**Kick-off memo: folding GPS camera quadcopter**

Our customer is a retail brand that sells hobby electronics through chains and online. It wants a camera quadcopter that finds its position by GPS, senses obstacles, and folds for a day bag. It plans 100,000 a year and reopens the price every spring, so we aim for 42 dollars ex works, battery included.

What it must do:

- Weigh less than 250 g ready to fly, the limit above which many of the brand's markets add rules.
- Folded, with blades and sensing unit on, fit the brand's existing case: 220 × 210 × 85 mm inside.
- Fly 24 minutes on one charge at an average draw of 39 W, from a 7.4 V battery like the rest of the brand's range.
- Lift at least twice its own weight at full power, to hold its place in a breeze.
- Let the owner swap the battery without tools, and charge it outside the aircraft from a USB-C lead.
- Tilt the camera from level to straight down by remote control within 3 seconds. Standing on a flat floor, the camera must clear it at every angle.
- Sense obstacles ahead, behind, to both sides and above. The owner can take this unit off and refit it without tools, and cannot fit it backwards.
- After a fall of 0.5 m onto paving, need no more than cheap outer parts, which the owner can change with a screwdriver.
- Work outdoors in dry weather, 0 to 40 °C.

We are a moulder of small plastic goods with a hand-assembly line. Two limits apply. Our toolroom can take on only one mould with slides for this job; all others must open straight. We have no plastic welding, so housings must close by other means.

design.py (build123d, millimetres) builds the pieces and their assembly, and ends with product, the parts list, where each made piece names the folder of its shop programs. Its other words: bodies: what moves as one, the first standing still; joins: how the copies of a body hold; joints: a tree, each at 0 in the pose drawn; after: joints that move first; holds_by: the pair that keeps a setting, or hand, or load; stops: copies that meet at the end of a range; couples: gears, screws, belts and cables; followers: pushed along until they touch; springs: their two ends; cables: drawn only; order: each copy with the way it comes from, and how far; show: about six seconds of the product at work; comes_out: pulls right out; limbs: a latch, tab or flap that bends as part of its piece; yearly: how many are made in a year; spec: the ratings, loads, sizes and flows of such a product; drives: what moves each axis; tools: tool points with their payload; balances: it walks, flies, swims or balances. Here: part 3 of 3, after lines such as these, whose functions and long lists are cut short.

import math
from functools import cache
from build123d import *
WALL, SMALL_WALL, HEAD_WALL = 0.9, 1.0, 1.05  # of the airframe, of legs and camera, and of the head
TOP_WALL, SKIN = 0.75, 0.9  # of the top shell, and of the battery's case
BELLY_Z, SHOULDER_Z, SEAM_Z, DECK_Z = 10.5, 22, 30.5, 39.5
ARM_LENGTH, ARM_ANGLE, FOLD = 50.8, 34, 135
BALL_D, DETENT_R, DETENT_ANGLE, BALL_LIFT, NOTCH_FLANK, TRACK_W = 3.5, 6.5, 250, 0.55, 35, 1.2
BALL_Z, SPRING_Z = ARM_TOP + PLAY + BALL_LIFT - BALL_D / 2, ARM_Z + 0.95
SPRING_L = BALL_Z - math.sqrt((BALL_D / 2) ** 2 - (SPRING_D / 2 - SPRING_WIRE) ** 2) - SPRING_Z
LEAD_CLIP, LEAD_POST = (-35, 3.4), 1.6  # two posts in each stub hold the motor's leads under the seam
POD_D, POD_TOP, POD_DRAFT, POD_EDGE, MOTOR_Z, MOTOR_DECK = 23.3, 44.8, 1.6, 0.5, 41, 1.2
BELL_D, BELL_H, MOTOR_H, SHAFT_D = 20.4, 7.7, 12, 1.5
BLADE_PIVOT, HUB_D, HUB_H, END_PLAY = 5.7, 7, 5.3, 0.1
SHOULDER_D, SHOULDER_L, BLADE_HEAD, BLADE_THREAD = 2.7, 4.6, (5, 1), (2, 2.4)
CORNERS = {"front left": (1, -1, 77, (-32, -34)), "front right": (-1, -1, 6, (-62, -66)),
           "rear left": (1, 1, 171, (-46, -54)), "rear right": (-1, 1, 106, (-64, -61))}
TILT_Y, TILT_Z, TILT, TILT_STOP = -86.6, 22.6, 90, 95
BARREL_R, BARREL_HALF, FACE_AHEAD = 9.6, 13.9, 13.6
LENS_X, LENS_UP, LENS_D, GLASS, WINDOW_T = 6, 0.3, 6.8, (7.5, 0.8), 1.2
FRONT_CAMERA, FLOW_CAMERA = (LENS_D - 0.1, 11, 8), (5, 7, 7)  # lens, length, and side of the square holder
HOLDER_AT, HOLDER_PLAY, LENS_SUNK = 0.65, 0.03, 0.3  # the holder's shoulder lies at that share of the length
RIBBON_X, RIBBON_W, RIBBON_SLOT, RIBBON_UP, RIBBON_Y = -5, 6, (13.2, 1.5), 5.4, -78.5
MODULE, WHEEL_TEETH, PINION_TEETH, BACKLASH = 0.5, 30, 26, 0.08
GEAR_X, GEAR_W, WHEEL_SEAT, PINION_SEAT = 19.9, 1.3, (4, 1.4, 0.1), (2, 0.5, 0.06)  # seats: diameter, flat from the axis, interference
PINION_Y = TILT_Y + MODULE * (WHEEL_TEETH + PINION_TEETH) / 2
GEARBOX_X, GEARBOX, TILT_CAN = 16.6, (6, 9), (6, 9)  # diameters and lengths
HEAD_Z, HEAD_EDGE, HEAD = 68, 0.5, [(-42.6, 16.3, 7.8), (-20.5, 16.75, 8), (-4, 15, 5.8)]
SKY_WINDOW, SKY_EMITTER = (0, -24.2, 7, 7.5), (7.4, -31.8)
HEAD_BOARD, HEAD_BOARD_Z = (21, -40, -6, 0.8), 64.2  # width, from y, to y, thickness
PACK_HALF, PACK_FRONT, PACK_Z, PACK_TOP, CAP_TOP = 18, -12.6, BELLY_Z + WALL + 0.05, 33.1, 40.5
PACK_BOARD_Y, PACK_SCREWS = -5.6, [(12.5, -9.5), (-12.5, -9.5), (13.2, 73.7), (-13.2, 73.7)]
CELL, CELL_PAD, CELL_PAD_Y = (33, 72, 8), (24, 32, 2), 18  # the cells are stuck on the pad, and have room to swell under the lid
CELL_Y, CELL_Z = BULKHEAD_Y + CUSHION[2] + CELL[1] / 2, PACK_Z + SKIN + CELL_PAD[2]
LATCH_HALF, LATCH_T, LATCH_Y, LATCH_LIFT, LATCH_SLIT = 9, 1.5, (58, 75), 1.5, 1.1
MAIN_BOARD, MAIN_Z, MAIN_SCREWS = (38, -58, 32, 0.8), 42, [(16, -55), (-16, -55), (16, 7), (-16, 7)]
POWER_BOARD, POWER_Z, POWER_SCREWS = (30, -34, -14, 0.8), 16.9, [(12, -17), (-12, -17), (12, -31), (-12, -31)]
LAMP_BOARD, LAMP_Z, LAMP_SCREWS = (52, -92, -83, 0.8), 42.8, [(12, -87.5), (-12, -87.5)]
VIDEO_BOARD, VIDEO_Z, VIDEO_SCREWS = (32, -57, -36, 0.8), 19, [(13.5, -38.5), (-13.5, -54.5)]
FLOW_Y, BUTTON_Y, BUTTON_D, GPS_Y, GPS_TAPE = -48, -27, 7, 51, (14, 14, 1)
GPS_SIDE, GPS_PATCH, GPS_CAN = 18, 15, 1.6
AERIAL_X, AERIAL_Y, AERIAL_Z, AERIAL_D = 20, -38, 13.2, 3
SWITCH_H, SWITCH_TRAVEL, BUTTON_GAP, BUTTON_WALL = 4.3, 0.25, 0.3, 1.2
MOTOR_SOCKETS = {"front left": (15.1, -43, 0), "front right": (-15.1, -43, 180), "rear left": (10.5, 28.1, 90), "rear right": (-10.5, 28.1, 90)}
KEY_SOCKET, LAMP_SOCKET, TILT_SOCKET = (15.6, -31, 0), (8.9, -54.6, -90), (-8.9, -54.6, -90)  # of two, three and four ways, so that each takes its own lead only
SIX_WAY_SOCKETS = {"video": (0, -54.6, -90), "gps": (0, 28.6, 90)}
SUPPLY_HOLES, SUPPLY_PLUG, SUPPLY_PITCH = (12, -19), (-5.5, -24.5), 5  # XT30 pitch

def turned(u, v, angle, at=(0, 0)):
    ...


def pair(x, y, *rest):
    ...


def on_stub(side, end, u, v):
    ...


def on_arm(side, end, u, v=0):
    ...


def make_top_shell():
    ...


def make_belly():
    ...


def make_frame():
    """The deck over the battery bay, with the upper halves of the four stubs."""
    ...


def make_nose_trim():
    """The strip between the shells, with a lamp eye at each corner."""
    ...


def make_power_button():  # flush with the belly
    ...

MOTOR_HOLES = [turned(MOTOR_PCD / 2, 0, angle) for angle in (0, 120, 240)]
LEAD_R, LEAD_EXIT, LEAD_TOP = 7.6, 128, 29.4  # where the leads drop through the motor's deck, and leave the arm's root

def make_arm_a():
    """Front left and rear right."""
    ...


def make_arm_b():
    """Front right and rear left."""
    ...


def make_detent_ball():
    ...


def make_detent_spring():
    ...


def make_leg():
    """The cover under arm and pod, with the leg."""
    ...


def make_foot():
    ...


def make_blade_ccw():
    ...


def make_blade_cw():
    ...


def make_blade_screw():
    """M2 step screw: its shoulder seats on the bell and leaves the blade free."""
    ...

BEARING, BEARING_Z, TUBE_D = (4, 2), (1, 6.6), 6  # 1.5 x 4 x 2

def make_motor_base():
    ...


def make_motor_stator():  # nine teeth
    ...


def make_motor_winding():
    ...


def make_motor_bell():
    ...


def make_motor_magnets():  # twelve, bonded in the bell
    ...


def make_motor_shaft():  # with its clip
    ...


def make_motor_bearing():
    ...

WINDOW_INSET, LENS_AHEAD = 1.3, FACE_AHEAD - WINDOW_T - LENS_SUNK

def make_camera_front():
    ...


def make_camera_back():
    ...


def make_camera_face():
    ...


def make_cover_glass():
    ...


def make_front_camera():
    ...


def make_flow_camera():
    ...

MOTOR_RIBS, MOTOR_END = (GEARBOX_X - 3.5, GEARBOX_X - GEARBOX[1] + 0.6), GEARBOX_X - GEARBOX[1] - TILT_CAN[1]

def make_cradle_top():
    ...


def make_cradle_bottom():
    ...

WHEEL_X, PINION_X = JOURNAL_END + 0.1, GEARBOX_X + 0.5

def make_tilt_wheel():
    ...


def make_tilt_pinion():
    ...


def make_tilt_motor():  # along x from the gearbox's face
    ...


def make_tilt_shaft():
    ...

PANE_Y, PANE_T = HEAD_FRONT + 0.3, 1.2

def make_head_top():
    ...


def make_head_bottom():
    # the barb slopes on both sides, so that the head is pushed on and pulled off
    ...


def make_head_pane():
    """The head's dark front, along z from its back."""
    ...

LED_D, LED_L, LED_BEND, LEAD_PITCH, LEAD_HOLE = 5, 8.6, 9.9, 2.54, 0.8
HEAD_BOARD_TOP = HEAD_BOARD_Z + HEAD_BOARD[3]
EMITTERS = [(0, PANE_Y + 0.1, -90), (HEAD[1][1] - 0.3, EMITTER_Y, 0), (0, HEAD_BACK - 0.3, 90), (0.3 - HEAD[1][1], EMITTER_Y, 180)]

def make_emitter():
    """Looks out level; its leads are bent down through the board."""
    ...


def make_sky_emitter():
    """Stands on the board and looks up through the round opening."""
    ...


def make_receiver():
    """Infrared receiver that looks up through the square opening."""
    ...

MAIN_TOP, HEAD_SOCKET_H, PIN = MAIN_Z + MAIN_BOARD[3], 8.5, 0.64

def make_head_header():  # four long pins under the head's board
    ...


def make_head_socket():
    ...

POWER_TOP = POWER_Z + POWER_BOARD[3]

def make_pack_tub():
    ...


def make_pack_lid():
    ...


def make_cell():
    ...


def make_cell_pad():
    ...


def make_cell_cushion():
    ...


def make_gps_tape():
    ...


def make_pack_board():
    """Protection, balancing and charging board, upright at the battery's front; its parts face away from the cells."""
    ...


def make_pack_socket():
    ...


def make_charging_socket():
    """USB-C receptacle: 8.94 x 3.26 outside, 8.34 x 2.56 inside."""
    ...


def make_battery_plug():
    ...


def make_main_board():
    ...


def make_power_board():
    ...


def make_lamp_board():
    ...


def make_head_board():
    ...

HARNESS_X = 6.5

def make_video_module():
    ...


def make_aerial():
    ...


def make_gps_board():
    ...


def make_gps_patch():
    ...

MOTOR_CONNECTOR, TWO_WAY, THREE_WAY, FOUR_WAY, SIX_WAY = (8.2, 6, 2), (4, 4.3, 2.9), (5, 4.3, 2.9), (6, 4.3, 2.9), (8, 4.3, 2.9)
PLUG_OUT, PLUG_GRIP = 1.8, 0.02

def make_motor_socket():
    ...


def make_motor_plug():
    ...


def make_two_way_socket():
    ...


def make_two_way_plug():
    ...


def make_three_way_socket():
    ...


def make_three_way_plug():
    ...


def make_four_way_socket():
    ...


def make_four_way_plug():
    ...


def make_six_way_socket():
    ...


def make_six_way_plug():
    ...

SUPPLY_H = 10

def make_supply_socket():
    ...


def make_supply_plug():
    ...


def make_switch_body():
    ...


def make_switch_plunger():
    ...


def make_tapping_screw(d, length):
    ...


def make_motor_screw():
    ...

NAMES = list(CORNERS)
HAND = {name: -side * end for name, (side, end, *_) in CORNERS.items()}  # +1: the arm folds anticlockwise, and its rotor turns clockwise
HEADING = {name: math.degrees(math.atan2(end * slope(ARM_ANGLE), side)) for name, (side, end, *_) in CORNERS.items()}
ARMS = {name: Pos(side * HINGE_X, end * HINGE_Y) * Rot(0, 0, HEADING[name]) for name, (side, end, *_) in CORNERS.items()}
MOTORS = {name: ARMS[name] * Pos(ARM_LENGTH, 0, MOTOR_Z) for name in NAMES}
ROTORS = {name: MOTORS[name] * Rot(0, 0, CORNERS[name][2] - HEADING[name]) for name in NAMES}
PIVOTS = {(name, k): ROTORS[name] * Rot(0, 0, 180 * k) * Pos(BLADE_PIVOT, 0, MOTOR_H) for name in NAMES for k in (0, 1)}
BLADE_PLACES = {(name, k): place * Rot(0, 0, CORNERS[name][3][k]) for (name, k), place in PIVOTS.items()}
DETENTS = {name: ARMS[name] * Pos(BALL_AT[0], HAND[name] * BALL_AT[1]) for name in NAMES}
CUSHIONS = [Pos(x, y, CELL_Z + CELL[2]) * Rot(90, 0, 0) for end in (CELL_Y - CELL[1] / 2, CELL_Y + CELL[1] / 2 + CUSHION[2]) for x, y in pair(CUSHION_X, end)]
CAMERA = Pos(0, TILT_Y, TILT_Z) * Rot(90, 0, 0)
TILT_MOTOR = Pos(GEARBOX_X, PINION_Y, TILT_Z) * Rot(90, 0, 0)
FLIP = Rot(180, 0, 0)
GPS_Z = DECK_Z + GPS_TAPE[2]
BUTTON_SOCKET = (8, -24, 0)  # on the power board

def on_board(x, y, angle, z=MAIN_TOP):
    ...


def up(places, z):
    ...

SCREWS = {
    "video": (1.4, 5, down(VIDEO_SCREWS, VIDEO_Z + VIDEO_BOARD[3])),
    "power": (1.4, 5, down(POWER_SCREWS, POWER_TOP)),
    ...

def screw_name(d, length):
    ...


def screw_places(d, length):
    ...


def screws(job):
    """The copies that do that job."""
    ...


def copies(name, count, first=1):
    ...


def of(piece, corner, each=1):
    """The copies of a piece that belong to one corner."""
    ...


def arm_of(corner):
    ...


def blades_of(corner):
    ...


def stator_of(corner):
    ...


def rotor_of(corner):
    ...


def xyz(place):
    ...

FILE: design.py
# ---------------------------------------------------------------- cables

def cable(d, colour, points, first=None, last=None):
    """A cable through points (body, x, y, z), with the ways that it leaves its first and enters its last terminal."""
    at = [Vector(*p[1:]) for p in points]
    steps = [(b - a).normalized() for a, b in zip(at, at[1:])]
    ways = [Vector(first or steps[0]), *(a + b for a, b in zip(steps, steps[1:])), Vector(last or steps[-1])]
    through = [[p[0], [round(v, 2) for v in point], [round(v, 3) for v in way.normalized()]] for p, point, way in zip(points, at, ways)]
    return {"d": d, "finish": f"{colour} plastic", "through": through}


def leads(colours, starts, points, socket_place, size, aside, first, empty=0):
    """Thin leads side by side, from their terminals to a plug on the main board, whose last ways may be empty."""
    last, ways = [-round(v) for v in (*turned(1, 0, socket_place[2]), 0)], range(len(colours) - 1, -len(colours), -2)
    return [cable(0.6, colour, fixed(start, *(Vector(p) + Vector(aside) * way for p in points), plug_end(socket_place, size, (way - empty) / 2)), first, last)
            for way, colour, start in zip(ways, colours, starts)]


def camera_ribbon(x):
    """One line of the camera's flat cable: out of the housing's back, up through the chin, and over a loop that gives the slack for tilting."""
    inside = [(TILT_Y - LENS_AHEAD + FRONT_CAMERA[1], TILT_Z + 3.8), (TILT_Y + 3.5, TILT_Z + RIBBON_UP - 0.3), (TILT_Y + 7.2, TILT_Z + RIBBON_UP)]
    loop = [(RIBBON_Y + 0.7, 30.2), (RIBBON_Y, 34), (RIBBON_Y, 42), (-73.5, 47), (-68.5, 42), (-64.5, 37), (-60, 33.5), (-59, 26), (-58.6, 21.8), (-56.8, VIDEO_Z + 1.4)]
    return cable(0.3, "orange", [*(("camera", x, y, z) for y, z in inside), *fixed(*((x, y, z) for y, z in loop))], (0, 1, 0), (0, 1, 0))


def fixed(*points):
    return [("frame", *p) for p in points]


def plug_end(socket_place, size, aside=0, z=MAIN_TOP):
    x, y, angle = socket_place
    return (*turned(size[1] / 2 + PLUG_OUT, aside, angle, (x, y)), z + size[2] / 2 + 0.1)


def motor_lead(corner, k):
    """One phase: down from the winding, along the arm, round the pivot, through a loop that gives the slack for folding, and up to its plug."""
    side, end, *_ = CORNERS[corner]
    s, top = k * 0.95, ARM_LENGTH - LEAD_R
    colour = ("black", "red", "yellow")[1 - k * end]  # the outer two change places between clockwise and anticlockwise motors
    in_arm = [(top, s, MOTOR_Z + 4), (top, s, 38.5), (top + 1.6, 2.9 + s, 32), *((u, 4.15 + s, 28.6) for u in (top - 1.4, top - 6, 13)),
              (6, 4.7 + 0.8 * s, 28.3 + 0.3 * s), (0, 5 + 0.55 * s, 28.1 + 0.7 * s), (-4.6, 5.8, 27.9 + 0.9 * s)]
    clip_u, clip_v = LEAD_CLIP
    in_stub = [(-17, 5, 28.6 + s), (-21.5, -1, 28.2 + s), (-26, -5.5, 28 + s), (-29.5, -0.5, 28 + s), *((clip_u + u, clip_v, 28.4 - u / 5 + s) for u in (2, 0, -2))]
    x, y, angle = MOTOR_SOCKETS[corner]
    if end < 0:
        rise, way = [(side * 34.5, y - 2.4 + 0.75 * s, 33.6 + 0.75 * s), (side * 27, y - 1.1 + 1.1 * s, 38.6)], (-side, 0, 0)
    else:
        rise = [(side * 28, 44.5 + 0.75 * s, 33.4 + 0.75 * s), (side * 20.6, 42.6 + 1.1 * s, 37.8), (side * (17.4 - 0.4 * s), 41 + s, 42),
                (side * (12 - 1.1 * s), 37.4 + 0.6 * s, 43.6)]
        way = (0, -1, 0)
    aside = 1.5 * k * side
    points = [*((f"{corner} arm", *on_arm(side, end, u, v), z) for u, v, z in in_arm),
              *fixed(*((*on_stub(side, end, u, v), z) for u, v, z in in_stub), *rise, plug_end((x, y, angle), MOTOR_CONNECTOR, aside))]
    return cable(0.85, colour, points, (0, 0, -1), way)


def supply_lead(way, colour):
    """From the XT30 plug to the main board, in a loop that lets the board be lifted to reach the plug."""
    (x0, y0), (x1, y1), s, a = SUPPLY_PLUG, SUPPLY_HOLES, way * SUPPLY_PITCH / 2, way * 1.1
    loop = [(x0 - a, -31.5 + 0.6 * s, 31.2), (x0 + 0.5 - a, -41, 29.5), (3, -48 - a, 28.5), (x1 - 0.8 + a, -41, 29), (x1 + a, -27 + 0.6 * s, 31.5)]
    return cable(1.8, colour, fixed((x0, y0 + s, POWER_TOP + SUPPLY_H), *loop, (x1, y1 + s, MAIN_Z)), (0, 0, 1), (0, 0, 1))


VIDEO_TOP = VIDEO_Z + VIDEO_BOARD[3]
LAMP_PADS, RADIO_PAD = [(6.8, -84.5), (3.2, -84.5)], (-17, -27)

CABLES = [
    *(motor_lead(corner, k) for corner in NAMES for k in (-1, 0, 1)),
    supply_lead(1, "red"), supply_lead(-1, "black"),
    *leads(("white", "black"), [plug_end(BUTTON_SOCKET, TWO_WAY, way / 2, POWER_TOP) for way in (1, -1)], [(19.5, -23.5, 24), (23, -24.5, 33), (24.3, -28, 41)],
           KEY_SOCKET, TWO_WAY, (0, 0.45, 0), (1, 0, 0)),
    *leads(("black", "red"), [(x, y, LAMP_Z + LAMP_BOARD[3]) for x, y in LAMP_PADS], [(5.5, -79, 47.5), (7.5, -68, 45)], LAMP_SOCKET, THREE_WAY,
           (0.4, 0, 0), (0, 0.6, 1), 1),
    *leads(("blue", "red", "yellow", "black"), [(MOTOR_END, PINION_Y - way * 0.35, TILT_Z) for way in (3, 1, -1, -3)],
           [(-12, -72, 23.2), (-17.3, -70.5, 30), (-17.3, -69.5, 36), (-12.5, -66, 43)], TILT_SOCKET, FOUR_WAY, (0.25, -0.25, 0.1), (-1, 0, 0)),
    cable(1.6, "black", fixed((HARNESS_X, -55.5, VIDEO_Z + 2.6), (HARNESS_X, -56.8, 28), (4.5, -60, 35), (2, -64.6, 40), plug_end(SIX_WAY_SOCKETS["video"], SIX_WAY)),
          (0, 0, 1), (0, 1, 0)),
    cable(1.2, "black", fixed((0, GPS_Y - GPS_SIDE / 2, GPS_Z + 2), (0, 37, 43.4), plug_end(SIX_WAY_SOCKETS["gps"], SIX_WAY)), (0, -1, 0), (0, -1, 0)),
    *(camera_ribbon(RIBBON_X + way * (RIBBON_W - 0.3) / 2) for way in (-1, 0, 1)),
    *(cable(0.3, "orange", fixed((-FLOW_CAMERA[2] / 2, y, 17.5), (-12, y, 17.4), (-16.6, y, 17.8), (-17.8, y, 19.4), (-15.5, y, VIDEO_Z + 1.4)), (-1, 0, 0), (1, 0, 0))
      for y in (FLOW_Y - 2, FLOW_Y + 2)),
    cable(0.8, "grey", fixed((AERIAL_X, AERIAL_Y - 11, AERIAL_Z), (19.5, -53.5, 17.5), (17, -54, 22.6), (13.5, -54, VIDEO_TOP)), (0, -1, 0)),
    # the receiver's aerial: a quarter wave of wire, open at its end and glued to the frame
    cable(0.7, "grey", fixed((*RADIO_PAD, MAIN_TOP), (-20.5, -28.5, 44.3), (-26, -35.5, 40.8), (-33, -41.5, DECK_Z + 0.4), (-35.4, -48, DECK_Z + 0.4)), (-0.5, 0, 1)),
    *(cable(1.2, colour, fixed(*((x, y, CELL_Z + level * CELL[2]) for y in (CELL_Y - CELL[1] / 2, PACK_BOARD_Y + 1))))  # the cells' tabs, soldered outside the case
      for x, level, colour in ((6, 0.5, "black"), (-6, 0.5, "white"), (-6, 1.5, "white"), (6, 1.5, "red"))),
]

# ---------------------------------------------------------------- the product

SHELL = "#48484b plastic"
MOTOR = "brushless outrunner motor 1703, 2000 KV, 7.4 V 4.2 A, shaft 1.5"
TILT_GEAR_MOTOR = "two-phase stepper motor 6 mm with planetary gearbox, 136:1, 5 V 0.25 A, 0.025 N m"
PACK_UNIT = "2S lithium protection, balancing and USB-C charging board, 20 A, with thermistor"
GPS_UNIT = "GPS and compass module 18 x 18 with ceramic patch, 3.3 V 0.1 W"
SWITCH = "tactile switch 6 x 6 x 4.3, surface mount, 3.5 N"
ROTOR_RATED, ROTOR_PEAK, ROTOR_RPM = 0.012, 0.019, 10000  # with these blades: 0.0066 N m at 6400 rpm to hover, and 1.5 N of thrust at full speed
BLADE_SPLAY, LATCH_BEND, PACK_OUT = 11, 4.8, 101
# How far each blade swings from its spread position, both ways, until it meets its twin
BLADE_SWING = {"front left": [(-137, 133), (-137, 133)], "front right": [(-133, 118), (-133, 122)], "rear left": [(-133, 129), (-133, 135)],
               "rear right": [(-137, 122), (-137, 120)]}


def made(folder, material="ABS", finish=SHELL):
    return {"folder": folder, "material": material, "finish": finish}


def bought(name, material, finish, grams, **more):
    return {"bought": name, "material": material, "finish": finish, "grams": grams, **more}


def tapped(d, pitch, places, z0, z1):
    return [{"male": False, "d": d, "pitch": pitch, "from": [x, y, z0], "to": [x, y, z1]} for x, y in places]


def stowed(corner):
    """Rotor across the arm, and both blades swung back along it."""
    turn = (HEADING[corner] + 90 - CORNERS[corner][2] + 180) % 360 - 180
    return {f"{corner} rotor": round(-HAND[corner] * turn),
            **{f"{corner} blade {k + 1}": way * (90 - BLADE_SPLAY) - CORNERS[corner][3][k] for k, way in ((0, 1), (1, -1))}}


def blade_range(corner, k):
    return [end - CORNERS[corner][3][k] for end in BLADE_SWING[corner][k]]


def corner_joints(corner):
    hand, fold = HAND[corner], f"{corner} fold"
    return [{"name": fold, "type": "hinge", "on": "frame", "moves": f"{corner} arm", "at": xyz(ARMS[corner] * Pos(0, 0, SEAM_Z)), "axis": [0, 0, hand],
             "range": [0, FOLD],
             "after": stowed(corner), "holds_by": [*of("Detent ball", corner), "Frame-1"]},
            {"name": f"{corner} detent", "type": "slide", "on": f"{corner} arm", "moves": f"{corner} ball", "at": xyz(DETENTS[corner] * Pos(0, 0, BALL_Z)),
             "axis": [0, 0, 1], "range": [-BALL_LIFT - 0.1, 0]},
            {"name": f"{corner} rotor", "type": "hinge", "on": f"{corner} arm", "moves": f"{corner} bell", "at": xyz(MOTORS[corner] * Pos(0, 0, MOTOR_H / 2)),
             "axis": [0, 0, -hand]},
            *({"name": f"{corner} blade {k + 1}", "type": "hinge", "on": f"{corner} bell", "moves": f"{corner} blade {k + 1}",
               "at": xyz(PIVOTS[corner, k] * Pos(0, 0, HUB_H / 2)), "axis": [0, 0, 1],
               "range": blade_range(corner, k), "holds_by": "load"} for k in (0, 1))]  # the blades swing out as the rotor spins


def detent_spring(corner):
    ends = [xyz(DETENTS[corner] * Pos(0, 0, z)) for z in (SPRING_Z, SPRING_Z + SPRING_L)]
    return {"copy": of("Detent spring", corner)[0], "from": [f"{corner} arm", ends[0]], "to": [f"{corner} ball", ends[1]]}


def put(*names, way=(0, 0, 1), travel=60):
    return {"put": list(names), "from": list(way), "travel": travel}


BELOW, AHEAD, BEHIND, LEFT = (0, 0, -1), (0, -1, 0), (0, 1, 0), (1, 0, 0)


def mouth(socket_place):
    return (*(round(v) for v in turned(1, 0, socket_place[2])), 0)


def arm_steps(corner):
    steps = [{"put": [arm_of(corner)]}, put(*stator_of(corner), *rotor_of(corner), travel=20), put(*of("Motor screw", corner, 3), way=BELOW, travel=25),
             put(*of("Leg", corner), way=BELOW, travel=20), put(*screws(corner), way=BELOW, travel=35), put(*of("Foot", corner), way=BELOW, travel=10)]
    return [{"group": f"{corner} arm", "steps": steps}, put(f"@{corner} arm", travel=45), put(*of("Detent spring", corner), travel=15),
            put(*of("Detent ball", corner), travel=15)]


def spin(turns):
    return {f"{corner} rotor": 360 * turns for corner in NAMES}


MAIN_SOCKETS = [*copies("Motor socket", 4), "Two-way socket-1", "Three-way socket-1", "Four-way socket-1", *copies("Six-way socket", 2), "Head socket-1"]

product = {
    "name": "Foldable GPS camera quadcopter",
    "yearly": 100000,
    "balances": True,
    "pieces": {
        "Top shell": made("top_shell", "PP"),  # a cover that carries no arm, so of the lighter and freer-flowing resin
        "Frame": made("frame"), "Belly": made("belly"), "Nose trim": made("nose_trim", "PC", "dark grey clear plastic"),
        "Power button": made("power_button"),
        "Arm A": made("arm_a"), "Arm B": made("arm_b"), "Leg": made("leg"), "Foot": made("foot", "TPE", "#38383a rubber"),
        "Detent spring": made("detent_spring", "spring steel", "steel"), "Detent ball": bought("steel ball 3.5", "steel", "steel", 0.18),
        # nylon, as polycarbonate does not fill blades this thin
        "Blade CW": made("blade_cw", "PA6", "#54545a plastic"), "Blade CCW": made("blade_ccw", "PA6", "#54545a plastic"),
        "Blade screw": {**made("blade_screw", "cold-heading steel C10C", "nickel"),
                        "threads": [{"male": True, "d": BLADE_THREAD[0], "pitch": 0.4, "from": [0, 0, 0], "to": [0, 0, -BLADE_THREAD[1]]}]},
        "Cradle top": made("cradle_top"), "Cradle bottom": made("cradle_bottom"), "Camera front": made("camera_front"), "Camera back": made("camera_back"),
        "Camera face": made("camera_face", "ABS", "black plastic"), "Tilt wheel": made("tilt_wheel", "acetal (POM)", "white plastic"),
        "Tilt pinion": made("tilt_pinion", "acetal (POM)", "white plastic"),
        "Head top": made("head_top"), "Head bottom": made("head_bottom"), "Head pane": made("head_pane", "PC", "black plastic"),
        "Pack tub": made("pack_tub"), "Pack lid": made("pack_lid"),
        "Cell pad": made("cell_pad", "foam", "black foam"),
        "Cell cushion": made("cell_cushion", "foam", "black foam"), "GPS tape": made("gps_tape", "foam", "black foam"),
        "Main board": made("main_board", "FR4", "black"), "Power board": made("power_board", "FR4", "green"), "Lamp board": made("lamp_board", "FR4", "white"),
        "Head board": made("head_board", "FR4", "green"),
        "Motor base": bought(MOTOR, "aluminium", "black anodised", 1.3, threads=tapped(1.6, 0.35, MOTOR_HOLES, 0, 3)),
        "Motor stator": bought(MOTOR, "silicon steel", "steel", 1.9), "Motor winding": bought(MOTOR, "copper", "copper", 1.2),
        "Motor bearing": bought(MOTOR, "steel", "steel", 0.12),
        "Motor bell": bought(MOTOR, "aluminium and steel", "polished aluminium", 2.2,
                             threads=tapped(BLADE_THREAD[0], 0.4, pair(BLADE_PIVOT, 0), MOTOR_H, MOTOR_H - BLADE_THREAD[1])),
        "Motor magnets": bought(MOTOR, "NdFeB", "nickel", 1.1), "Motor shaft": bought(MOTOR, "steel", "steel", 0.17),
        "Tilt motor": bought(TILT_GEAR_MOTOR, "steel and plastic", "black plastic", 1.2), "Tilt shaft": bought(TILT_GEAR_MOTOR, "steel", "steel", 0.1),
        "Front camera": bought("camera module 1080p, 2.8 V 0.2 W, with flat cable 6 wide, 24 ways at 0.5", "plastic and glass", "#262a3c plastic", 1),
        "Cover glass": bought("cover glass disc 7.5 x 0.8", "glass", "clear", 0.09),
        "Flow camera": bought("optical flow camera module, 2.8 V 0.1 W, with flat cable", "plastic and glass", "black plastic", 0.4),
        "Video module": bought("Wi-Fi video module 32 x 21, 5 V 1 W", "FR4", "blue plastic", 2.5),
        "Aerial": bought("sleeved Wi-Fi aerial with coaxial lead", "brass in plastic", "black plastic", 0.4),
        "GPS board": bought(GPS_UNIT, "FR4", "steel", 1.2), "GPS patch": bought(GPS_UNIT, "ceramic", "#d8b49a plastic", 2.4),
        "Emitter": bought("infrared LED 5 mm, 940 nm, 1.3 V 0.03 W, formed leads", "epoxy", "clear", 0.25),
        "Sky emitter": bought("infrared LED 5 mm, 940 nm, 1.3 V 0.03 W, dark lens", "epoxy", "black plastic", 0.25),
        "Receiver": bought("infrared receiver 38 kHz, 3.3 V, formed leads", "epoxy", "steel", 0.3),
        "Head header": bought("stacking pin header 1x4, 2.54 mm pitch, surface mount", "brass", "brass", 0.4),
        "Head socket": bought("surface-mount board socket, 4 ways at 2.54, for long pins", "PBT", "black plastic", 0.3),
        "Cell": bought("lithium polymer pouch cell 803372, 3.7 V, 2400 mAh, 3 C, 8 C in bursts", "lithium polymer", "aluminium", 38),  # 470 Wh/l, 230 Wh/kg
        "Pack board": bought(PACK_UNIT, "FR4", "green plastic", 1.8), "Pack socket": bought(PACK_UNIT, "PA6 and brass", "black plastic", 0.6),
        "Charging socket": bought(PACK_UNIT, "steel", "steel", 0.5),
        "Battery plug": bought("battery blade connector, 4 blades, 20 A", "PA6 and brass", "black plastic", 0.7),
        "Supply socket": bought("XT30 board socket, 30 A peak", "PA6 and brass", "yellow plastic", 0.6),
        "Supply plug": bought("XT30 cable plug, 30 A peak", "PA6 and brass", "yellow plastic", 0.7),
        "Motor socket": bought("wire-to-board socket, 3 ways, 1.5 mm pitch, 3.5 A rms", "PA6", "white plastic", 0.12),
        "Motor plug": bought("crimp plug, 3 ways, 1.5 mm pitch, 3.5 A rms", "PA6", "white plastic", 0.1),
        "Two-way socket": bought("JST SH socket, 2 ways, 1 A", "PA6", "white plastic", 0.05),
        "Two-way plug": bought("JST SH plug, 2 ways, 1 A", "PA6", "white plastic", 0.04),
        "Three-way socket": bought("JST SH socket, 3 ways, 1 A", "PA6", "white plastic", 0.065),
        "Three-way plug": bought("JST SH plug, 3 ways, 1 A", "PA6", "white plastic", 0.05),
        "Four-way socket": bought("JST SH socket, 4 ways, 1 A", "PA6", "white plastic", 0.08),
        "Four-way plug": bought("JST SH plug, 4 ways, 1 A", "PA6", "white plastic", 0.06),
        "Six-way socket": bought("JST SH socket, 6 ways, 1 A", "PA6", "white plastic", 0.1),
        "Six-way plug": bought("JST SH plug, 6 ways, 1 A", "PA6", "white plastic", 0.08),
        "Switch body": bought(SWITCH, "PA6", "black plastic", 0.25), "Switch plunger": bought(SWITCH, "POM", "grey plastic", 0.025),
        "Motor screw": {"bought": "ISO7045 M1.6x4"},
        **{screw_name(d, length): {"bought": f"TAPPING {d}x{length}"} for d, length, _ in SCREWS.values()},
    },
    "bodies": {
        "frame": ["Belly-1", "Frame-1", "Top shell-1"],
        **{f"{c} arm": [arm_of(c), *of("Leg", c), *of("Foot", c), *stator_of(c), *of("Motor screw", c, 3), *screws(c), *of("Detent spring", c)] for c in NAMES},
        **{f"{c} ball": of("Detent ball", c) for c in NAMES},
        **{f"{c} bell": [*rotor_of(c), *of("Blade screw", c, 2)] for c in NAMES},
        **{f"{c} blade {k + 1}": [blades_of(c)[k]] for c in NAMES for k in (0, 1)},
        "camera": ["Camera front-1", "Camera back-1", "Camera face-1", *copies("Cover glass", 2), "Front camera-1", "Tilt wheel-1", *screws("camera")],
        "pinion": ["Tilt pinion-1", "Tilt shaft-1"],
        "battery": ["Pack tub-1", "Pack lid-1", *copies("Cell", 2), "Cell pad-1", *copies("Cell cushion", 4), "Pack board-1", "Pack socket-1", "Charging socket-1",
                    *screws("pack")],
        "button": ["Power button-1"], "plunger": ["Switch plunger-1"],
    },
    "joins": [
        *([*of("Foot", c), *of("Leg", c), "snap"] for c in NAMES),
        # the screws that shake carry a dry thread-lock patch, and can be undone
        *([screw, *of(into, c), "glue"] for c in NAMES for piece, count, into in (("Blade screw", 2, "Motor bell"), ("Motor screw", 3, "Motor base"))
          for screw in of(piece, c, count)),
        ["Front camera-1", "Camera front-1", "glue"], *([part, "Camera front-1", "glue"] for part in ["Camera face-1", *copies("Cover glass", 2)]),
        ["Tilt wheel-1", "Camera front-1", "press"], ["Tilt pinion-1", "Tilt shaft-1", "press"],
        ["Flow camera-1", "Belly-1", "glue"], ["Aerial-1", "Belly-1", "glue"], ["Tilt motor-1", "Cradle bottom-1", "glue"],
        # the foams are self-adhesive, and thin tape joins the cells
        ["GPS tape-1", "Frame-1", "glue"], ["GPS board-1", "GPS tape-1", "glue"], ["Cell pad-1", "Pack tub-1", "glue"], ["Cell-1", "Cell pad-1", "glue"],
        ["Cell-2", "Cell-1", "glue"], *([cushion, "Cell-1", "glue"] for cushion in copies("Cell cushion", 4)),
        ["Charging socket-1", "Pack board-1", "solder"], ["Pack socket-1", "Pack board-1", "solder"], ["Head pane-1", "Head bottom-1", "glue"],
        ["Head bottom-1", "Top shell-1", "snap"],
        *([part, "Head board-1", "solder"] for part in [*copies("Emitter", 4), "Sky emitter-1", "Receiver-1", "Head header-1"]),
        *([part, "Main board-1", "solder"] for part in MAIN_SOCKETS),
        *([part, "Power board-1", "solder"] for part in ["Battery plug-1", "Supply socket-1", "Two-way socket-2", "Switch body-1"]),
        # plugs are held by their own contacts and latches, and come out by hand
        *([f"{kind} plug-{k + 1}", f"{kind} socket-{k + 1}", "press"]
          for kind, count in (("Motor", 4), ("Two-way", 2), ("Three-way", 1), ("Four-way", 1), ("Six-way", 2), ("Supply", 1)) for k in range(count)),
    ],
    "joints": [
        *(joint for c in NAMES for joint in corner_joints(c)),
        {"name": "camera tilt", "type": "hinge", "on": "frame", "moves": "camera", "at": [0, TILT_Y, TILT_Z], "axis": [1, 0, 0], "range": [0, TILT_STOP]},
        {"name": "tilt motor", "type": "hinge", "on": "frame", "moves": "pinion", "at": [GEARBOX_X, PINION_Y, TILT_Z], "axis": [1, 0, 0]},
        {"name": "battery", "type": "slide", "on": "frame", "moves": "battery", "at": [0, CELL_Y, SEAM_Z], "axis": [0, 1, 0], "range": [0, PACK_OUT], "comes_out": True,
         "after": {"latch": LATCH_BEND}, "holds_by": ["latch", "Belly-1"]},
        {"name": "button", "type": "slide", "on": "frame", "moves": "button", "at": [0, BUTTON_Y, BELLY_Z], "axis": [0, 0, 1], "range": [0, BUTTON_GAP + SWITCH_TRAVEL],
         "holds_by": "hand"},
        {"name": "switch", "type": "slide", "on": "frame", "moves": "plunger", "at": [0, BUTTON_Y, POWER_Z - SWITCH_H], "axis": [0, 0, 1], "range": [0, SWITCH_TRAVEL]},
    ],
    "springs": [detent_spring(c) for c in NAMES],
    "limbs": [{"name": "latch", "of": "Pack tub-1",
               "box": [[-LATCH_HALF - 0.3, LATCH_Y[0] + 0.5, PACK_Z - 2.5], [LATCH_HALF + 0.3, LATCH_Y[1] + 0.3, PACK_Z + LATCH_T + 0.3]],
               "at": [0, LATCH_Y[0] + 0.5, PACK_Z + LATCH_T / 2], "axis": [1, 0, 0], "range": [0, LATCH_BEND]}],
    "followers": [*({"joint": f"{c} detent", "between": [*of("Detent ball", c), "Frame-1"], "toward": 1} for c in NAMES),
                  {"joint": "switch", "between": ["Switch plunger-1", "Power button-1"], "toward": -1}],
    "stops": [*({"joint": f"{c} fold", "at": at, "between": [arm_of(c), "Belly-1"]} for c in NAMES for at in (0, FOLD)),
              {"joint": "battery", "at": 0, "between": ["Pack tub-1", "Belly-1"]},
              {"joint": "camera tilt", "at": 0, "between": ["Camera back-1", "Cradle top-1"]},
              {"joint": "camera tilt", "at": TILT_STOP, "between": ["Camera front-1", "Cradle bottom-1"]},
              *({"joint": f"{c} blade {k + 1}", "at": at, "between": blades_of(c)} for c in NAMES for k in (0, 1) for at in blade_range(c, k))],
    "couples": [{"follows": "tilt motor", "drive": "camera tilt", "ratio": -WHEEL_TEETH / PINION_TEETH, "between": ["Tilt pinion-1", "Tilt wheel-1"]}],
    "drives": [*({"joint": f"{c} rotor", "by": [*of("Motor stator", c), *of("Motor bell", c)], "rated": ROTOR_RATED, "peak": ROTOR_PEAK, "speed": ROTOR_RPM * 6}
                 for c in NAMES),
               {"joint": "camera tilt", "by": ["Tilt motor-1", "Tilt shaft-1"], "rated": 0.01, "peak": 0.02, "speed": 40}],
    "tools": [{"on": "Camera front-1", "at": [-LENS_X, TILT_Y - FACE_AHEAD, TILT_Z + LENS_UP], "payload_kg": 0}],
    # Rails: 7.4 V from the two cells (4 A in hover, 17 A at most) through the pack's protection, the blade connector, the power board's 20 A fuse and the XT30 leads
    #   to the main board; 5 V 2 A from its step-down converter; 3.3 V 0.6 A from its regulator. The button's lead starts the converter, and the controller holds it on.
    # Stop: the button pulls all four drivers' DRVOFF high by itself; their watchdogs, fed over I2C, stop them if the controller hangs; pulling the battery isolates everything.
    # Each rotor: a sensorless three-phase driver (8 A peak) on the main board, three 26 AWG leads. No brake or encoder. At the first start the controller writes each
    #   driver's EEPROM over its own I2C line (PWM input, start-up, ramp, 4.2 A limit, watchdog, sleep while off); in flight it reads their speed and fault outputs.
    # Tilt motor: two H-bridges on 5 V, four leads, 0.25 A while it moves; its steps are counted from the level stop.
    # Lamps: 5 V through a transistor, two leads in a three-way plug.
    # GPS and compass: 3.3 V, serial and I2C, six leads. Video module: 5 V and serial, six leads; it feeds both cameras by flat cables and its aerial by a coaxial lead.
    "cables": CABLES,
    "order": [
        {"put": ["Belly-1"]}, put("Power button-1", "Flow camera-1", "Aerial-1"), put("Video module-1"), put(*screws("video")),
        {"group": "power board", "steps": [{"put": ["Power board-1"]}, put("Battery plug-1", "Supply socket-1", "Two-way socket-2", travel=15),
                                           put("Switch body-1", "Switch plunger-1", way=BELOW, travel=10),
                                           put("Two-way plug-2", way=mouth(BUTTON_SOCKET), travel=12)]},
        put("@power board"), put(*screws("power")),
        {"group": "cradle", "steps": [
            {"put": ["Cradle bottom-1"]},
            {"group": "camera", "steps": [{"put": ["Camera front-1"]}, put("Front camera-1", way=BEHIND, travel=20), put("Camera back-1", way=BEHIND, travel=15),
                                          put(*screws("camera"), way=BEHIND, travel=20),
                                          put("Camera face-1", way=AHEAD, travel=10), put(*copies("Cover glass", 2), way=AHEAD, travel=10),
                                          put("Tilt wheel-1", way=LEFT, travel=12)]},
            {"group": "tilt motor", "steps": [{"put": ["Tilt motor-1", "Tilt shaft-1"]}, put("Tilt pinion-1", way=LEFT, travel=12)]},
            put("@camera", travel=25), {"put": ["@tilt motor"], "path": [[-GEAR_W - 0.3, 0, 0], [0, 0, 20]]}, put("Cradle top-1", travel=20),
            put(*screws("cheek"), travel=20)]},
        put("@cradle", way=BELOW, travel=30), put(*screws("cradle")), put("Lamp board-1"), put(*screws("lamp")), put("Nose trim-1"),
        *(step for c in NAMES for step in arm_steps(c)),
        put("Frame-1"), put(*screws("hinge")), put(*screws("stub"), way=BELOW, travel=30), put("GPS tape-1"), put("GPS board-1", "GPS patch-1"),
        {"group": "main board", "steps": [{"put": ["Main board-1"]}, put(*MAIN_SOCKETS, travel=15)]},
        put("Supply plug-1"), put("@main board"), put(*screws("main")),
        *(put(f"{kind} plug-{k + 1}", way=mouth(place), travel=6)
          for kind, places in (("Motor", MOTOR_SOCKETS), ("Six-way", SIX_WAY_SOCKETS)) for k, place in enumerate(places.values())),
        *(put(f"{kind} plug-1", way=mouth(place), travel=6) for kind, place in (("Two-way", KEY_SOCKET), ("Three-way", LAMP_SOCKET), ("Four-way", TILT_SOCKET))),
        put("Top shell-1"), put(*screws("nose"), *screws("tail"), way=BELOW, travel=45),
        {"group": "head", "steps": [
            {"put": ["Head bottom-1"]},
            {"group": "head board", "steps": [{"put": ["Head board-1"]}, put(*copies("Emitter", 4), "Sky emitter-1", "Receiver-1", travel=15),
                                              put("Head header-1", way=BELOW, travel=10)]},
            put("@head board", travel=30), put("Head pane-1", way=AHEAD, travel=10), put("Head top-1", travel=20), put(*screws("head"), way=BELOW, travel=25)]},
        put("@head", travel=30),
        {"group": "battery", "steps": [
            {"put": ["Pack tub-1"]}, put("Cell pad-1", travel=30),
            {"group": "cells", "steps": [{"put": ["Cell-1"]}, put("Cell-2", travel=15), put(*copies("Cell cushion", 2), way=AHEAD, travel=10),
                                         put(*copies("Cell cushion", 2, 3), way=BEHIND, travel=10),
                                         put("Pack board-1", "Pack socket-1", "Charging socket-1", way=AHEAD, travel=15)]},
            put("@cells", travel=30), put("Pack lid-1", travel=25), put(*screws("pack"), travel=20)]},
        put("@battery", way=BEHIND, travel=PACK_OUT + 5),
        put(*(blade for c in NAMES for blade in blades_of(c)), travel=20), put(*copies("Blade screw", 8), travel=20),
    ],
    "show": [
        {"move": {joint: value for c in NAMES for joint, value in stowed(c).items()}, "seconds": 0.7},
        {"move": {f"{c} fold": FOLD for c in NAMES}, "seconds": 1.1},
        {"move": {f"{c} fold": 0 for c in NAMES}, "seconds": 1.1},
        {"move": {f"{c} blade {k + 1}": -CORNERS[c][3][k] for c in NAMES for k in (0, 1)}, "seconds": 0.5},
        {"light": True, "seconds": 0.2},
        {"move": {**spin(4), "camera tilt": TILT}, "seconds": 1.7, "steady": True},
        {"move": {**spin(8), "camera tilt": 0}, "seconds": 1.7, "steady": True},
    ],
    "spec": {"grams": 260, "volts": 7.4, "watts": 39, "run_hours": 0.4, "size": [None, None, 75]},
}

if __name__ == "__main__":
    arm_a, arm_b, leg, foot, cw, ccw, blade_screw = make_arm_a(), make_arm_b(), make_leg(), make_foot(), make_blade_cw(), make_blade_ccw(), make_blade_screw()
    base, stator, winding, bearing = make_motor_base(), make_motor_stator(), make_motor_winding(), make_motor_bearing()
    bell, magnets, shaft, motor_screw = make_motor_bell(), make_motor_magnets(), make_motor_shaft(), make_motor_screw()
    level_emitter, cell, cushion, glass = make_emitter(), make_cell(), make_cell_cushion(), make_cover_glass()
    ball, spring = make_detent_ball(), make_detent_spring()
    motor_socket, two_socket, six_socket = make_motor_socket(), make_two_way_socket(), make_six_way_socket()
    motor_plug, two_plug, six_plug = make_motor_plug(), make_two_way_plug(), make_six_way_plug()
    two_ways = [on_board(*KEY_SOCKET), on_board(*BUTTON_SOCKET, POWER_TOP)]
    tapping = {(d, length): make_tapping_screw(d, length) for d, length, _ in SCREWS.values()}
    screw_copies = lambda *size: [place * tapping[size] for place in screw_places(*size)]
    assembly = Compound(children=[
        Location() * make_belly(),  # Belly-1
        Location() * make_frame(),  # Frame-1
        Location() * make_top_shell(),  # Top shell-1
        Location() * make_nose_trim(),  # Nose trim-1
        Pos(0, BUTTON_Y, BELLY_Z + WALL) * make_power_button(),  # Power button-1
        *[ARMS[c] * arm_a for c in NAMES if HAND[c] > 0],  # Arm A
        *[ARMS[c] * arm_b for c in NAMES if HAND[c] < 0],  # Arm B
        *[DETENTS[c] * Pos(0, 0, SPRING_Z) * spring for c in NAMES],  # Detent spring

        *[DETENTS[c] * Pos(0, 0, BALL_Z) * ball for c in NAMES],  # Detent ball
        *[ARMS[c] * leg for c in NAMES],  # Leg
        *[ARMS[c] * foot for c in NAMES],  # Foot
        *[MOTORS[c] * base for c in NAMES],  # Motor base
        *[MOTORS[c] * stator for c in NAMES],  # Motor stator
        *[MOTORS[c] * winding for c in NAMES],  # Motor winding
        *[MOTORS[c] * Pos(0, 0, z) * bearing for c in NAMES for z in BEARING_Z],  # Motor bearing
        *[ROTORS[c] * bell for c in NAMES],  # Motor bell
        *[ROTORS[c] * magnets for c in NAMES],  # Motor magnets
        *[ROTORS[c] * shaft for c in NAMES],  # Motor shaft
        *[MOTORS[c] * place * motor_screw for c in NAMES for place in up(MOTOR_HOLES, -MOTOR_DECK)],  # Motor screw
        *[place * cw for (c, _), place in BLADE_PLACES.items() if HAND[c] > 0],  # Blade CW
        *[place * ccw for (c, _), place in BLADE_PLACES.items() if HAND[c] < 0],  # Blade CCW
        *[place * blade_screw for place in PIVOTS.values()],  # Blade screw
        Location() * make_cradle_top(),  # Cradle top-1
        Location() * make_cradle_bottom(),  # Cradle bottom-1
        CAMERA * make_camera_front(),  # Camera front-1
        CAMERA * make_camera_back(),  # Camera back-1
        CAMERA * Pos(0, 0, FACE_AHEAD - WINDOW_T) * make_camera_face(),  # Camera face-1
        *[CAMERA * Pos(x, y, FACE_AHEAD - WINDOW_T) * glass for x, y in pair(LENS_X, LENS_UP)],  # Cover glass
        CAMERA * Pos(-LENS_X, LENS_UP, LENS_AHEAD) * make_front_camera(),  # Front camera-1
        CAMERA * Pos(WHEEL_X, 0, 0) * Rot(0, 90, 0) * make_tilt_wheel(),  # Tilt wheel-1
        TILT_MOTOR * Pos(PINION_X - GEARBOX_X, 0, 0) * Rot(0, 90, 0) * make_tilt_pinion(),  # Tilt pinion-1
        TILT_MOTOR * make_tilt_motor(),  # Tilt motor-1
        TILT_MOTOR * make_tilt_shaft(),  # Tilt shaft-1
        Location() * make_head_top(),  # Head top-1
        Location() * make_head_bottom(),  # Head bottom-1
        Pos(0, PANE_Y + PANE_T, HEAD_Z) * Rot(90, 0, 0) * make_head_pane(),  # Head pane-1
        Pos(0, 0, HEAD_BOARD_Z) * make_head_board(),  # Head board-1
        *[on_board(*place, HEAD_Z) * level_emitter for place in EMITTERS],  # Emitter
        Pos(*SKY_EMITTER, HEAD_BOARD_TOP + LED_L) * Rot(0, -90, 0) * make_sky_emitter(),  # Sky emitter-1
        Location() * make_receiver(),  # Receiver-1
        Location() * make_head_header(),  # Head header-1
        Location() * make_head_socket(),  # Head socket-1
        Pos(0, 0, MAIN_Z) * make_main_board(),  # Main board-1
        Pos(0, 0, POWER_Z) * make_power_board(),  # Power board-1
        Pos(0, 0, LAMP_Z) * make_lamp_board(),  # Lamp board-1
        Pos(0, 0, VIDEO_Z) * make_video_module(),  # Video module-1
        Pos(0, FLOW_Y, BELLY_Z + LENS_SUNK) * FLIP * make_flow_camera(),  # Flow camera-1
        Pos(AERIAL_X, AERIAL_Y, AERIAL_Z) * make_aerial(),  # Aerial-1
        Pos(0, GPS_Y, DECK_Z) * make_gps_tape(),  # GPS tape-1
        Pos(0, GPS_Y, GPS_Z) * make_gps_board(),  # GPS board-1
        Pos(0, GPS_Y, GPS_Z) * make_gps_patch(),  # GPS patch-1
        Pos(0, BUTTON_Y, POWER_Z) * FLIP * Rot(0, 0, 90) * make_switch_body(),  # Switch body-1
        Pos(0, BUTTON_Y, POWER_Z) * FLIP * make_switch_plunger(),  # Switch plunger-1
        Location() * make_battery_plug(),  # Battery plug-1
        Pos(*SUPPLY_PLUG, POWER_TOP) * make_supply_socket(),  # Supply socket-1
        Pos(*SUPPLY_PLUG, POWER_TOP) * make_supply_plug(),  # Supply plug-1
        *[on_board(*place) * motor_socket for place in MOTOR_SOCKETS.values()],  # Motor socket
        *[on_board(*place) * motor_plug for place in MOTOR_SOCKETS.values()],  # Motor plug
        *[place * two_socket for place in two_ways],  # Two-way socket
        *[place * two_plug for place in two_ways],  # Two-way plug
        on_board(*LAMP_SOCKET) * make_three_way_socket(),  # Three-way socket-1
        on_board(*LAMP_SOCKET) * make_three_way_plug(),  # Three-way plug-1
        on_board(*TILT_SOCKET) * make_four_way_socket(),  # Four-way socket-1
        on_board(*TILT_SOCKET) * make_four_way_plug(),  # Four-way plug-1
        *[on_board(*place) * six_socket for place in SIX_WAY_SOCKETS.values()],  # Six-way socket
        *[on_board(*place) * six_plug for place in SIX_WAY_SOCKETS.values()],  # Six-way plug
        Location() * make_pack_tub(),  # Pack tub-1
        Location() * make_pack_lid(),  # Pack lid-1
        *[Pos(0, CELL_Y, CELL_Z + k * CELL[2]) * cell for k in (0, 1)],  # Cell
        Pos(0, CELL_PAD_Y, PACK_Z + SKIN) * make_cell_pad(),  # Cell pad-1
        *[place * cushion for place in CUSHIONS],  # Cell cushion
        Location() * make_pack_board(),  # Pack board-1
        Location() * make_pack_socket(),  # Pack socket-1
        Location() * make_charging_socket(),  # Charging socket-1
        *screw_copies(1.4, 5),  # Screw 1.4x5
        *screw_copies(1.7, 5),  # Screw 1.7x5
        *screw_copies(1.7, 6),  # Screw 1.7x6
        *screw_copies(2.2, 6.5),  # Screw 2.2x6.5
    ])
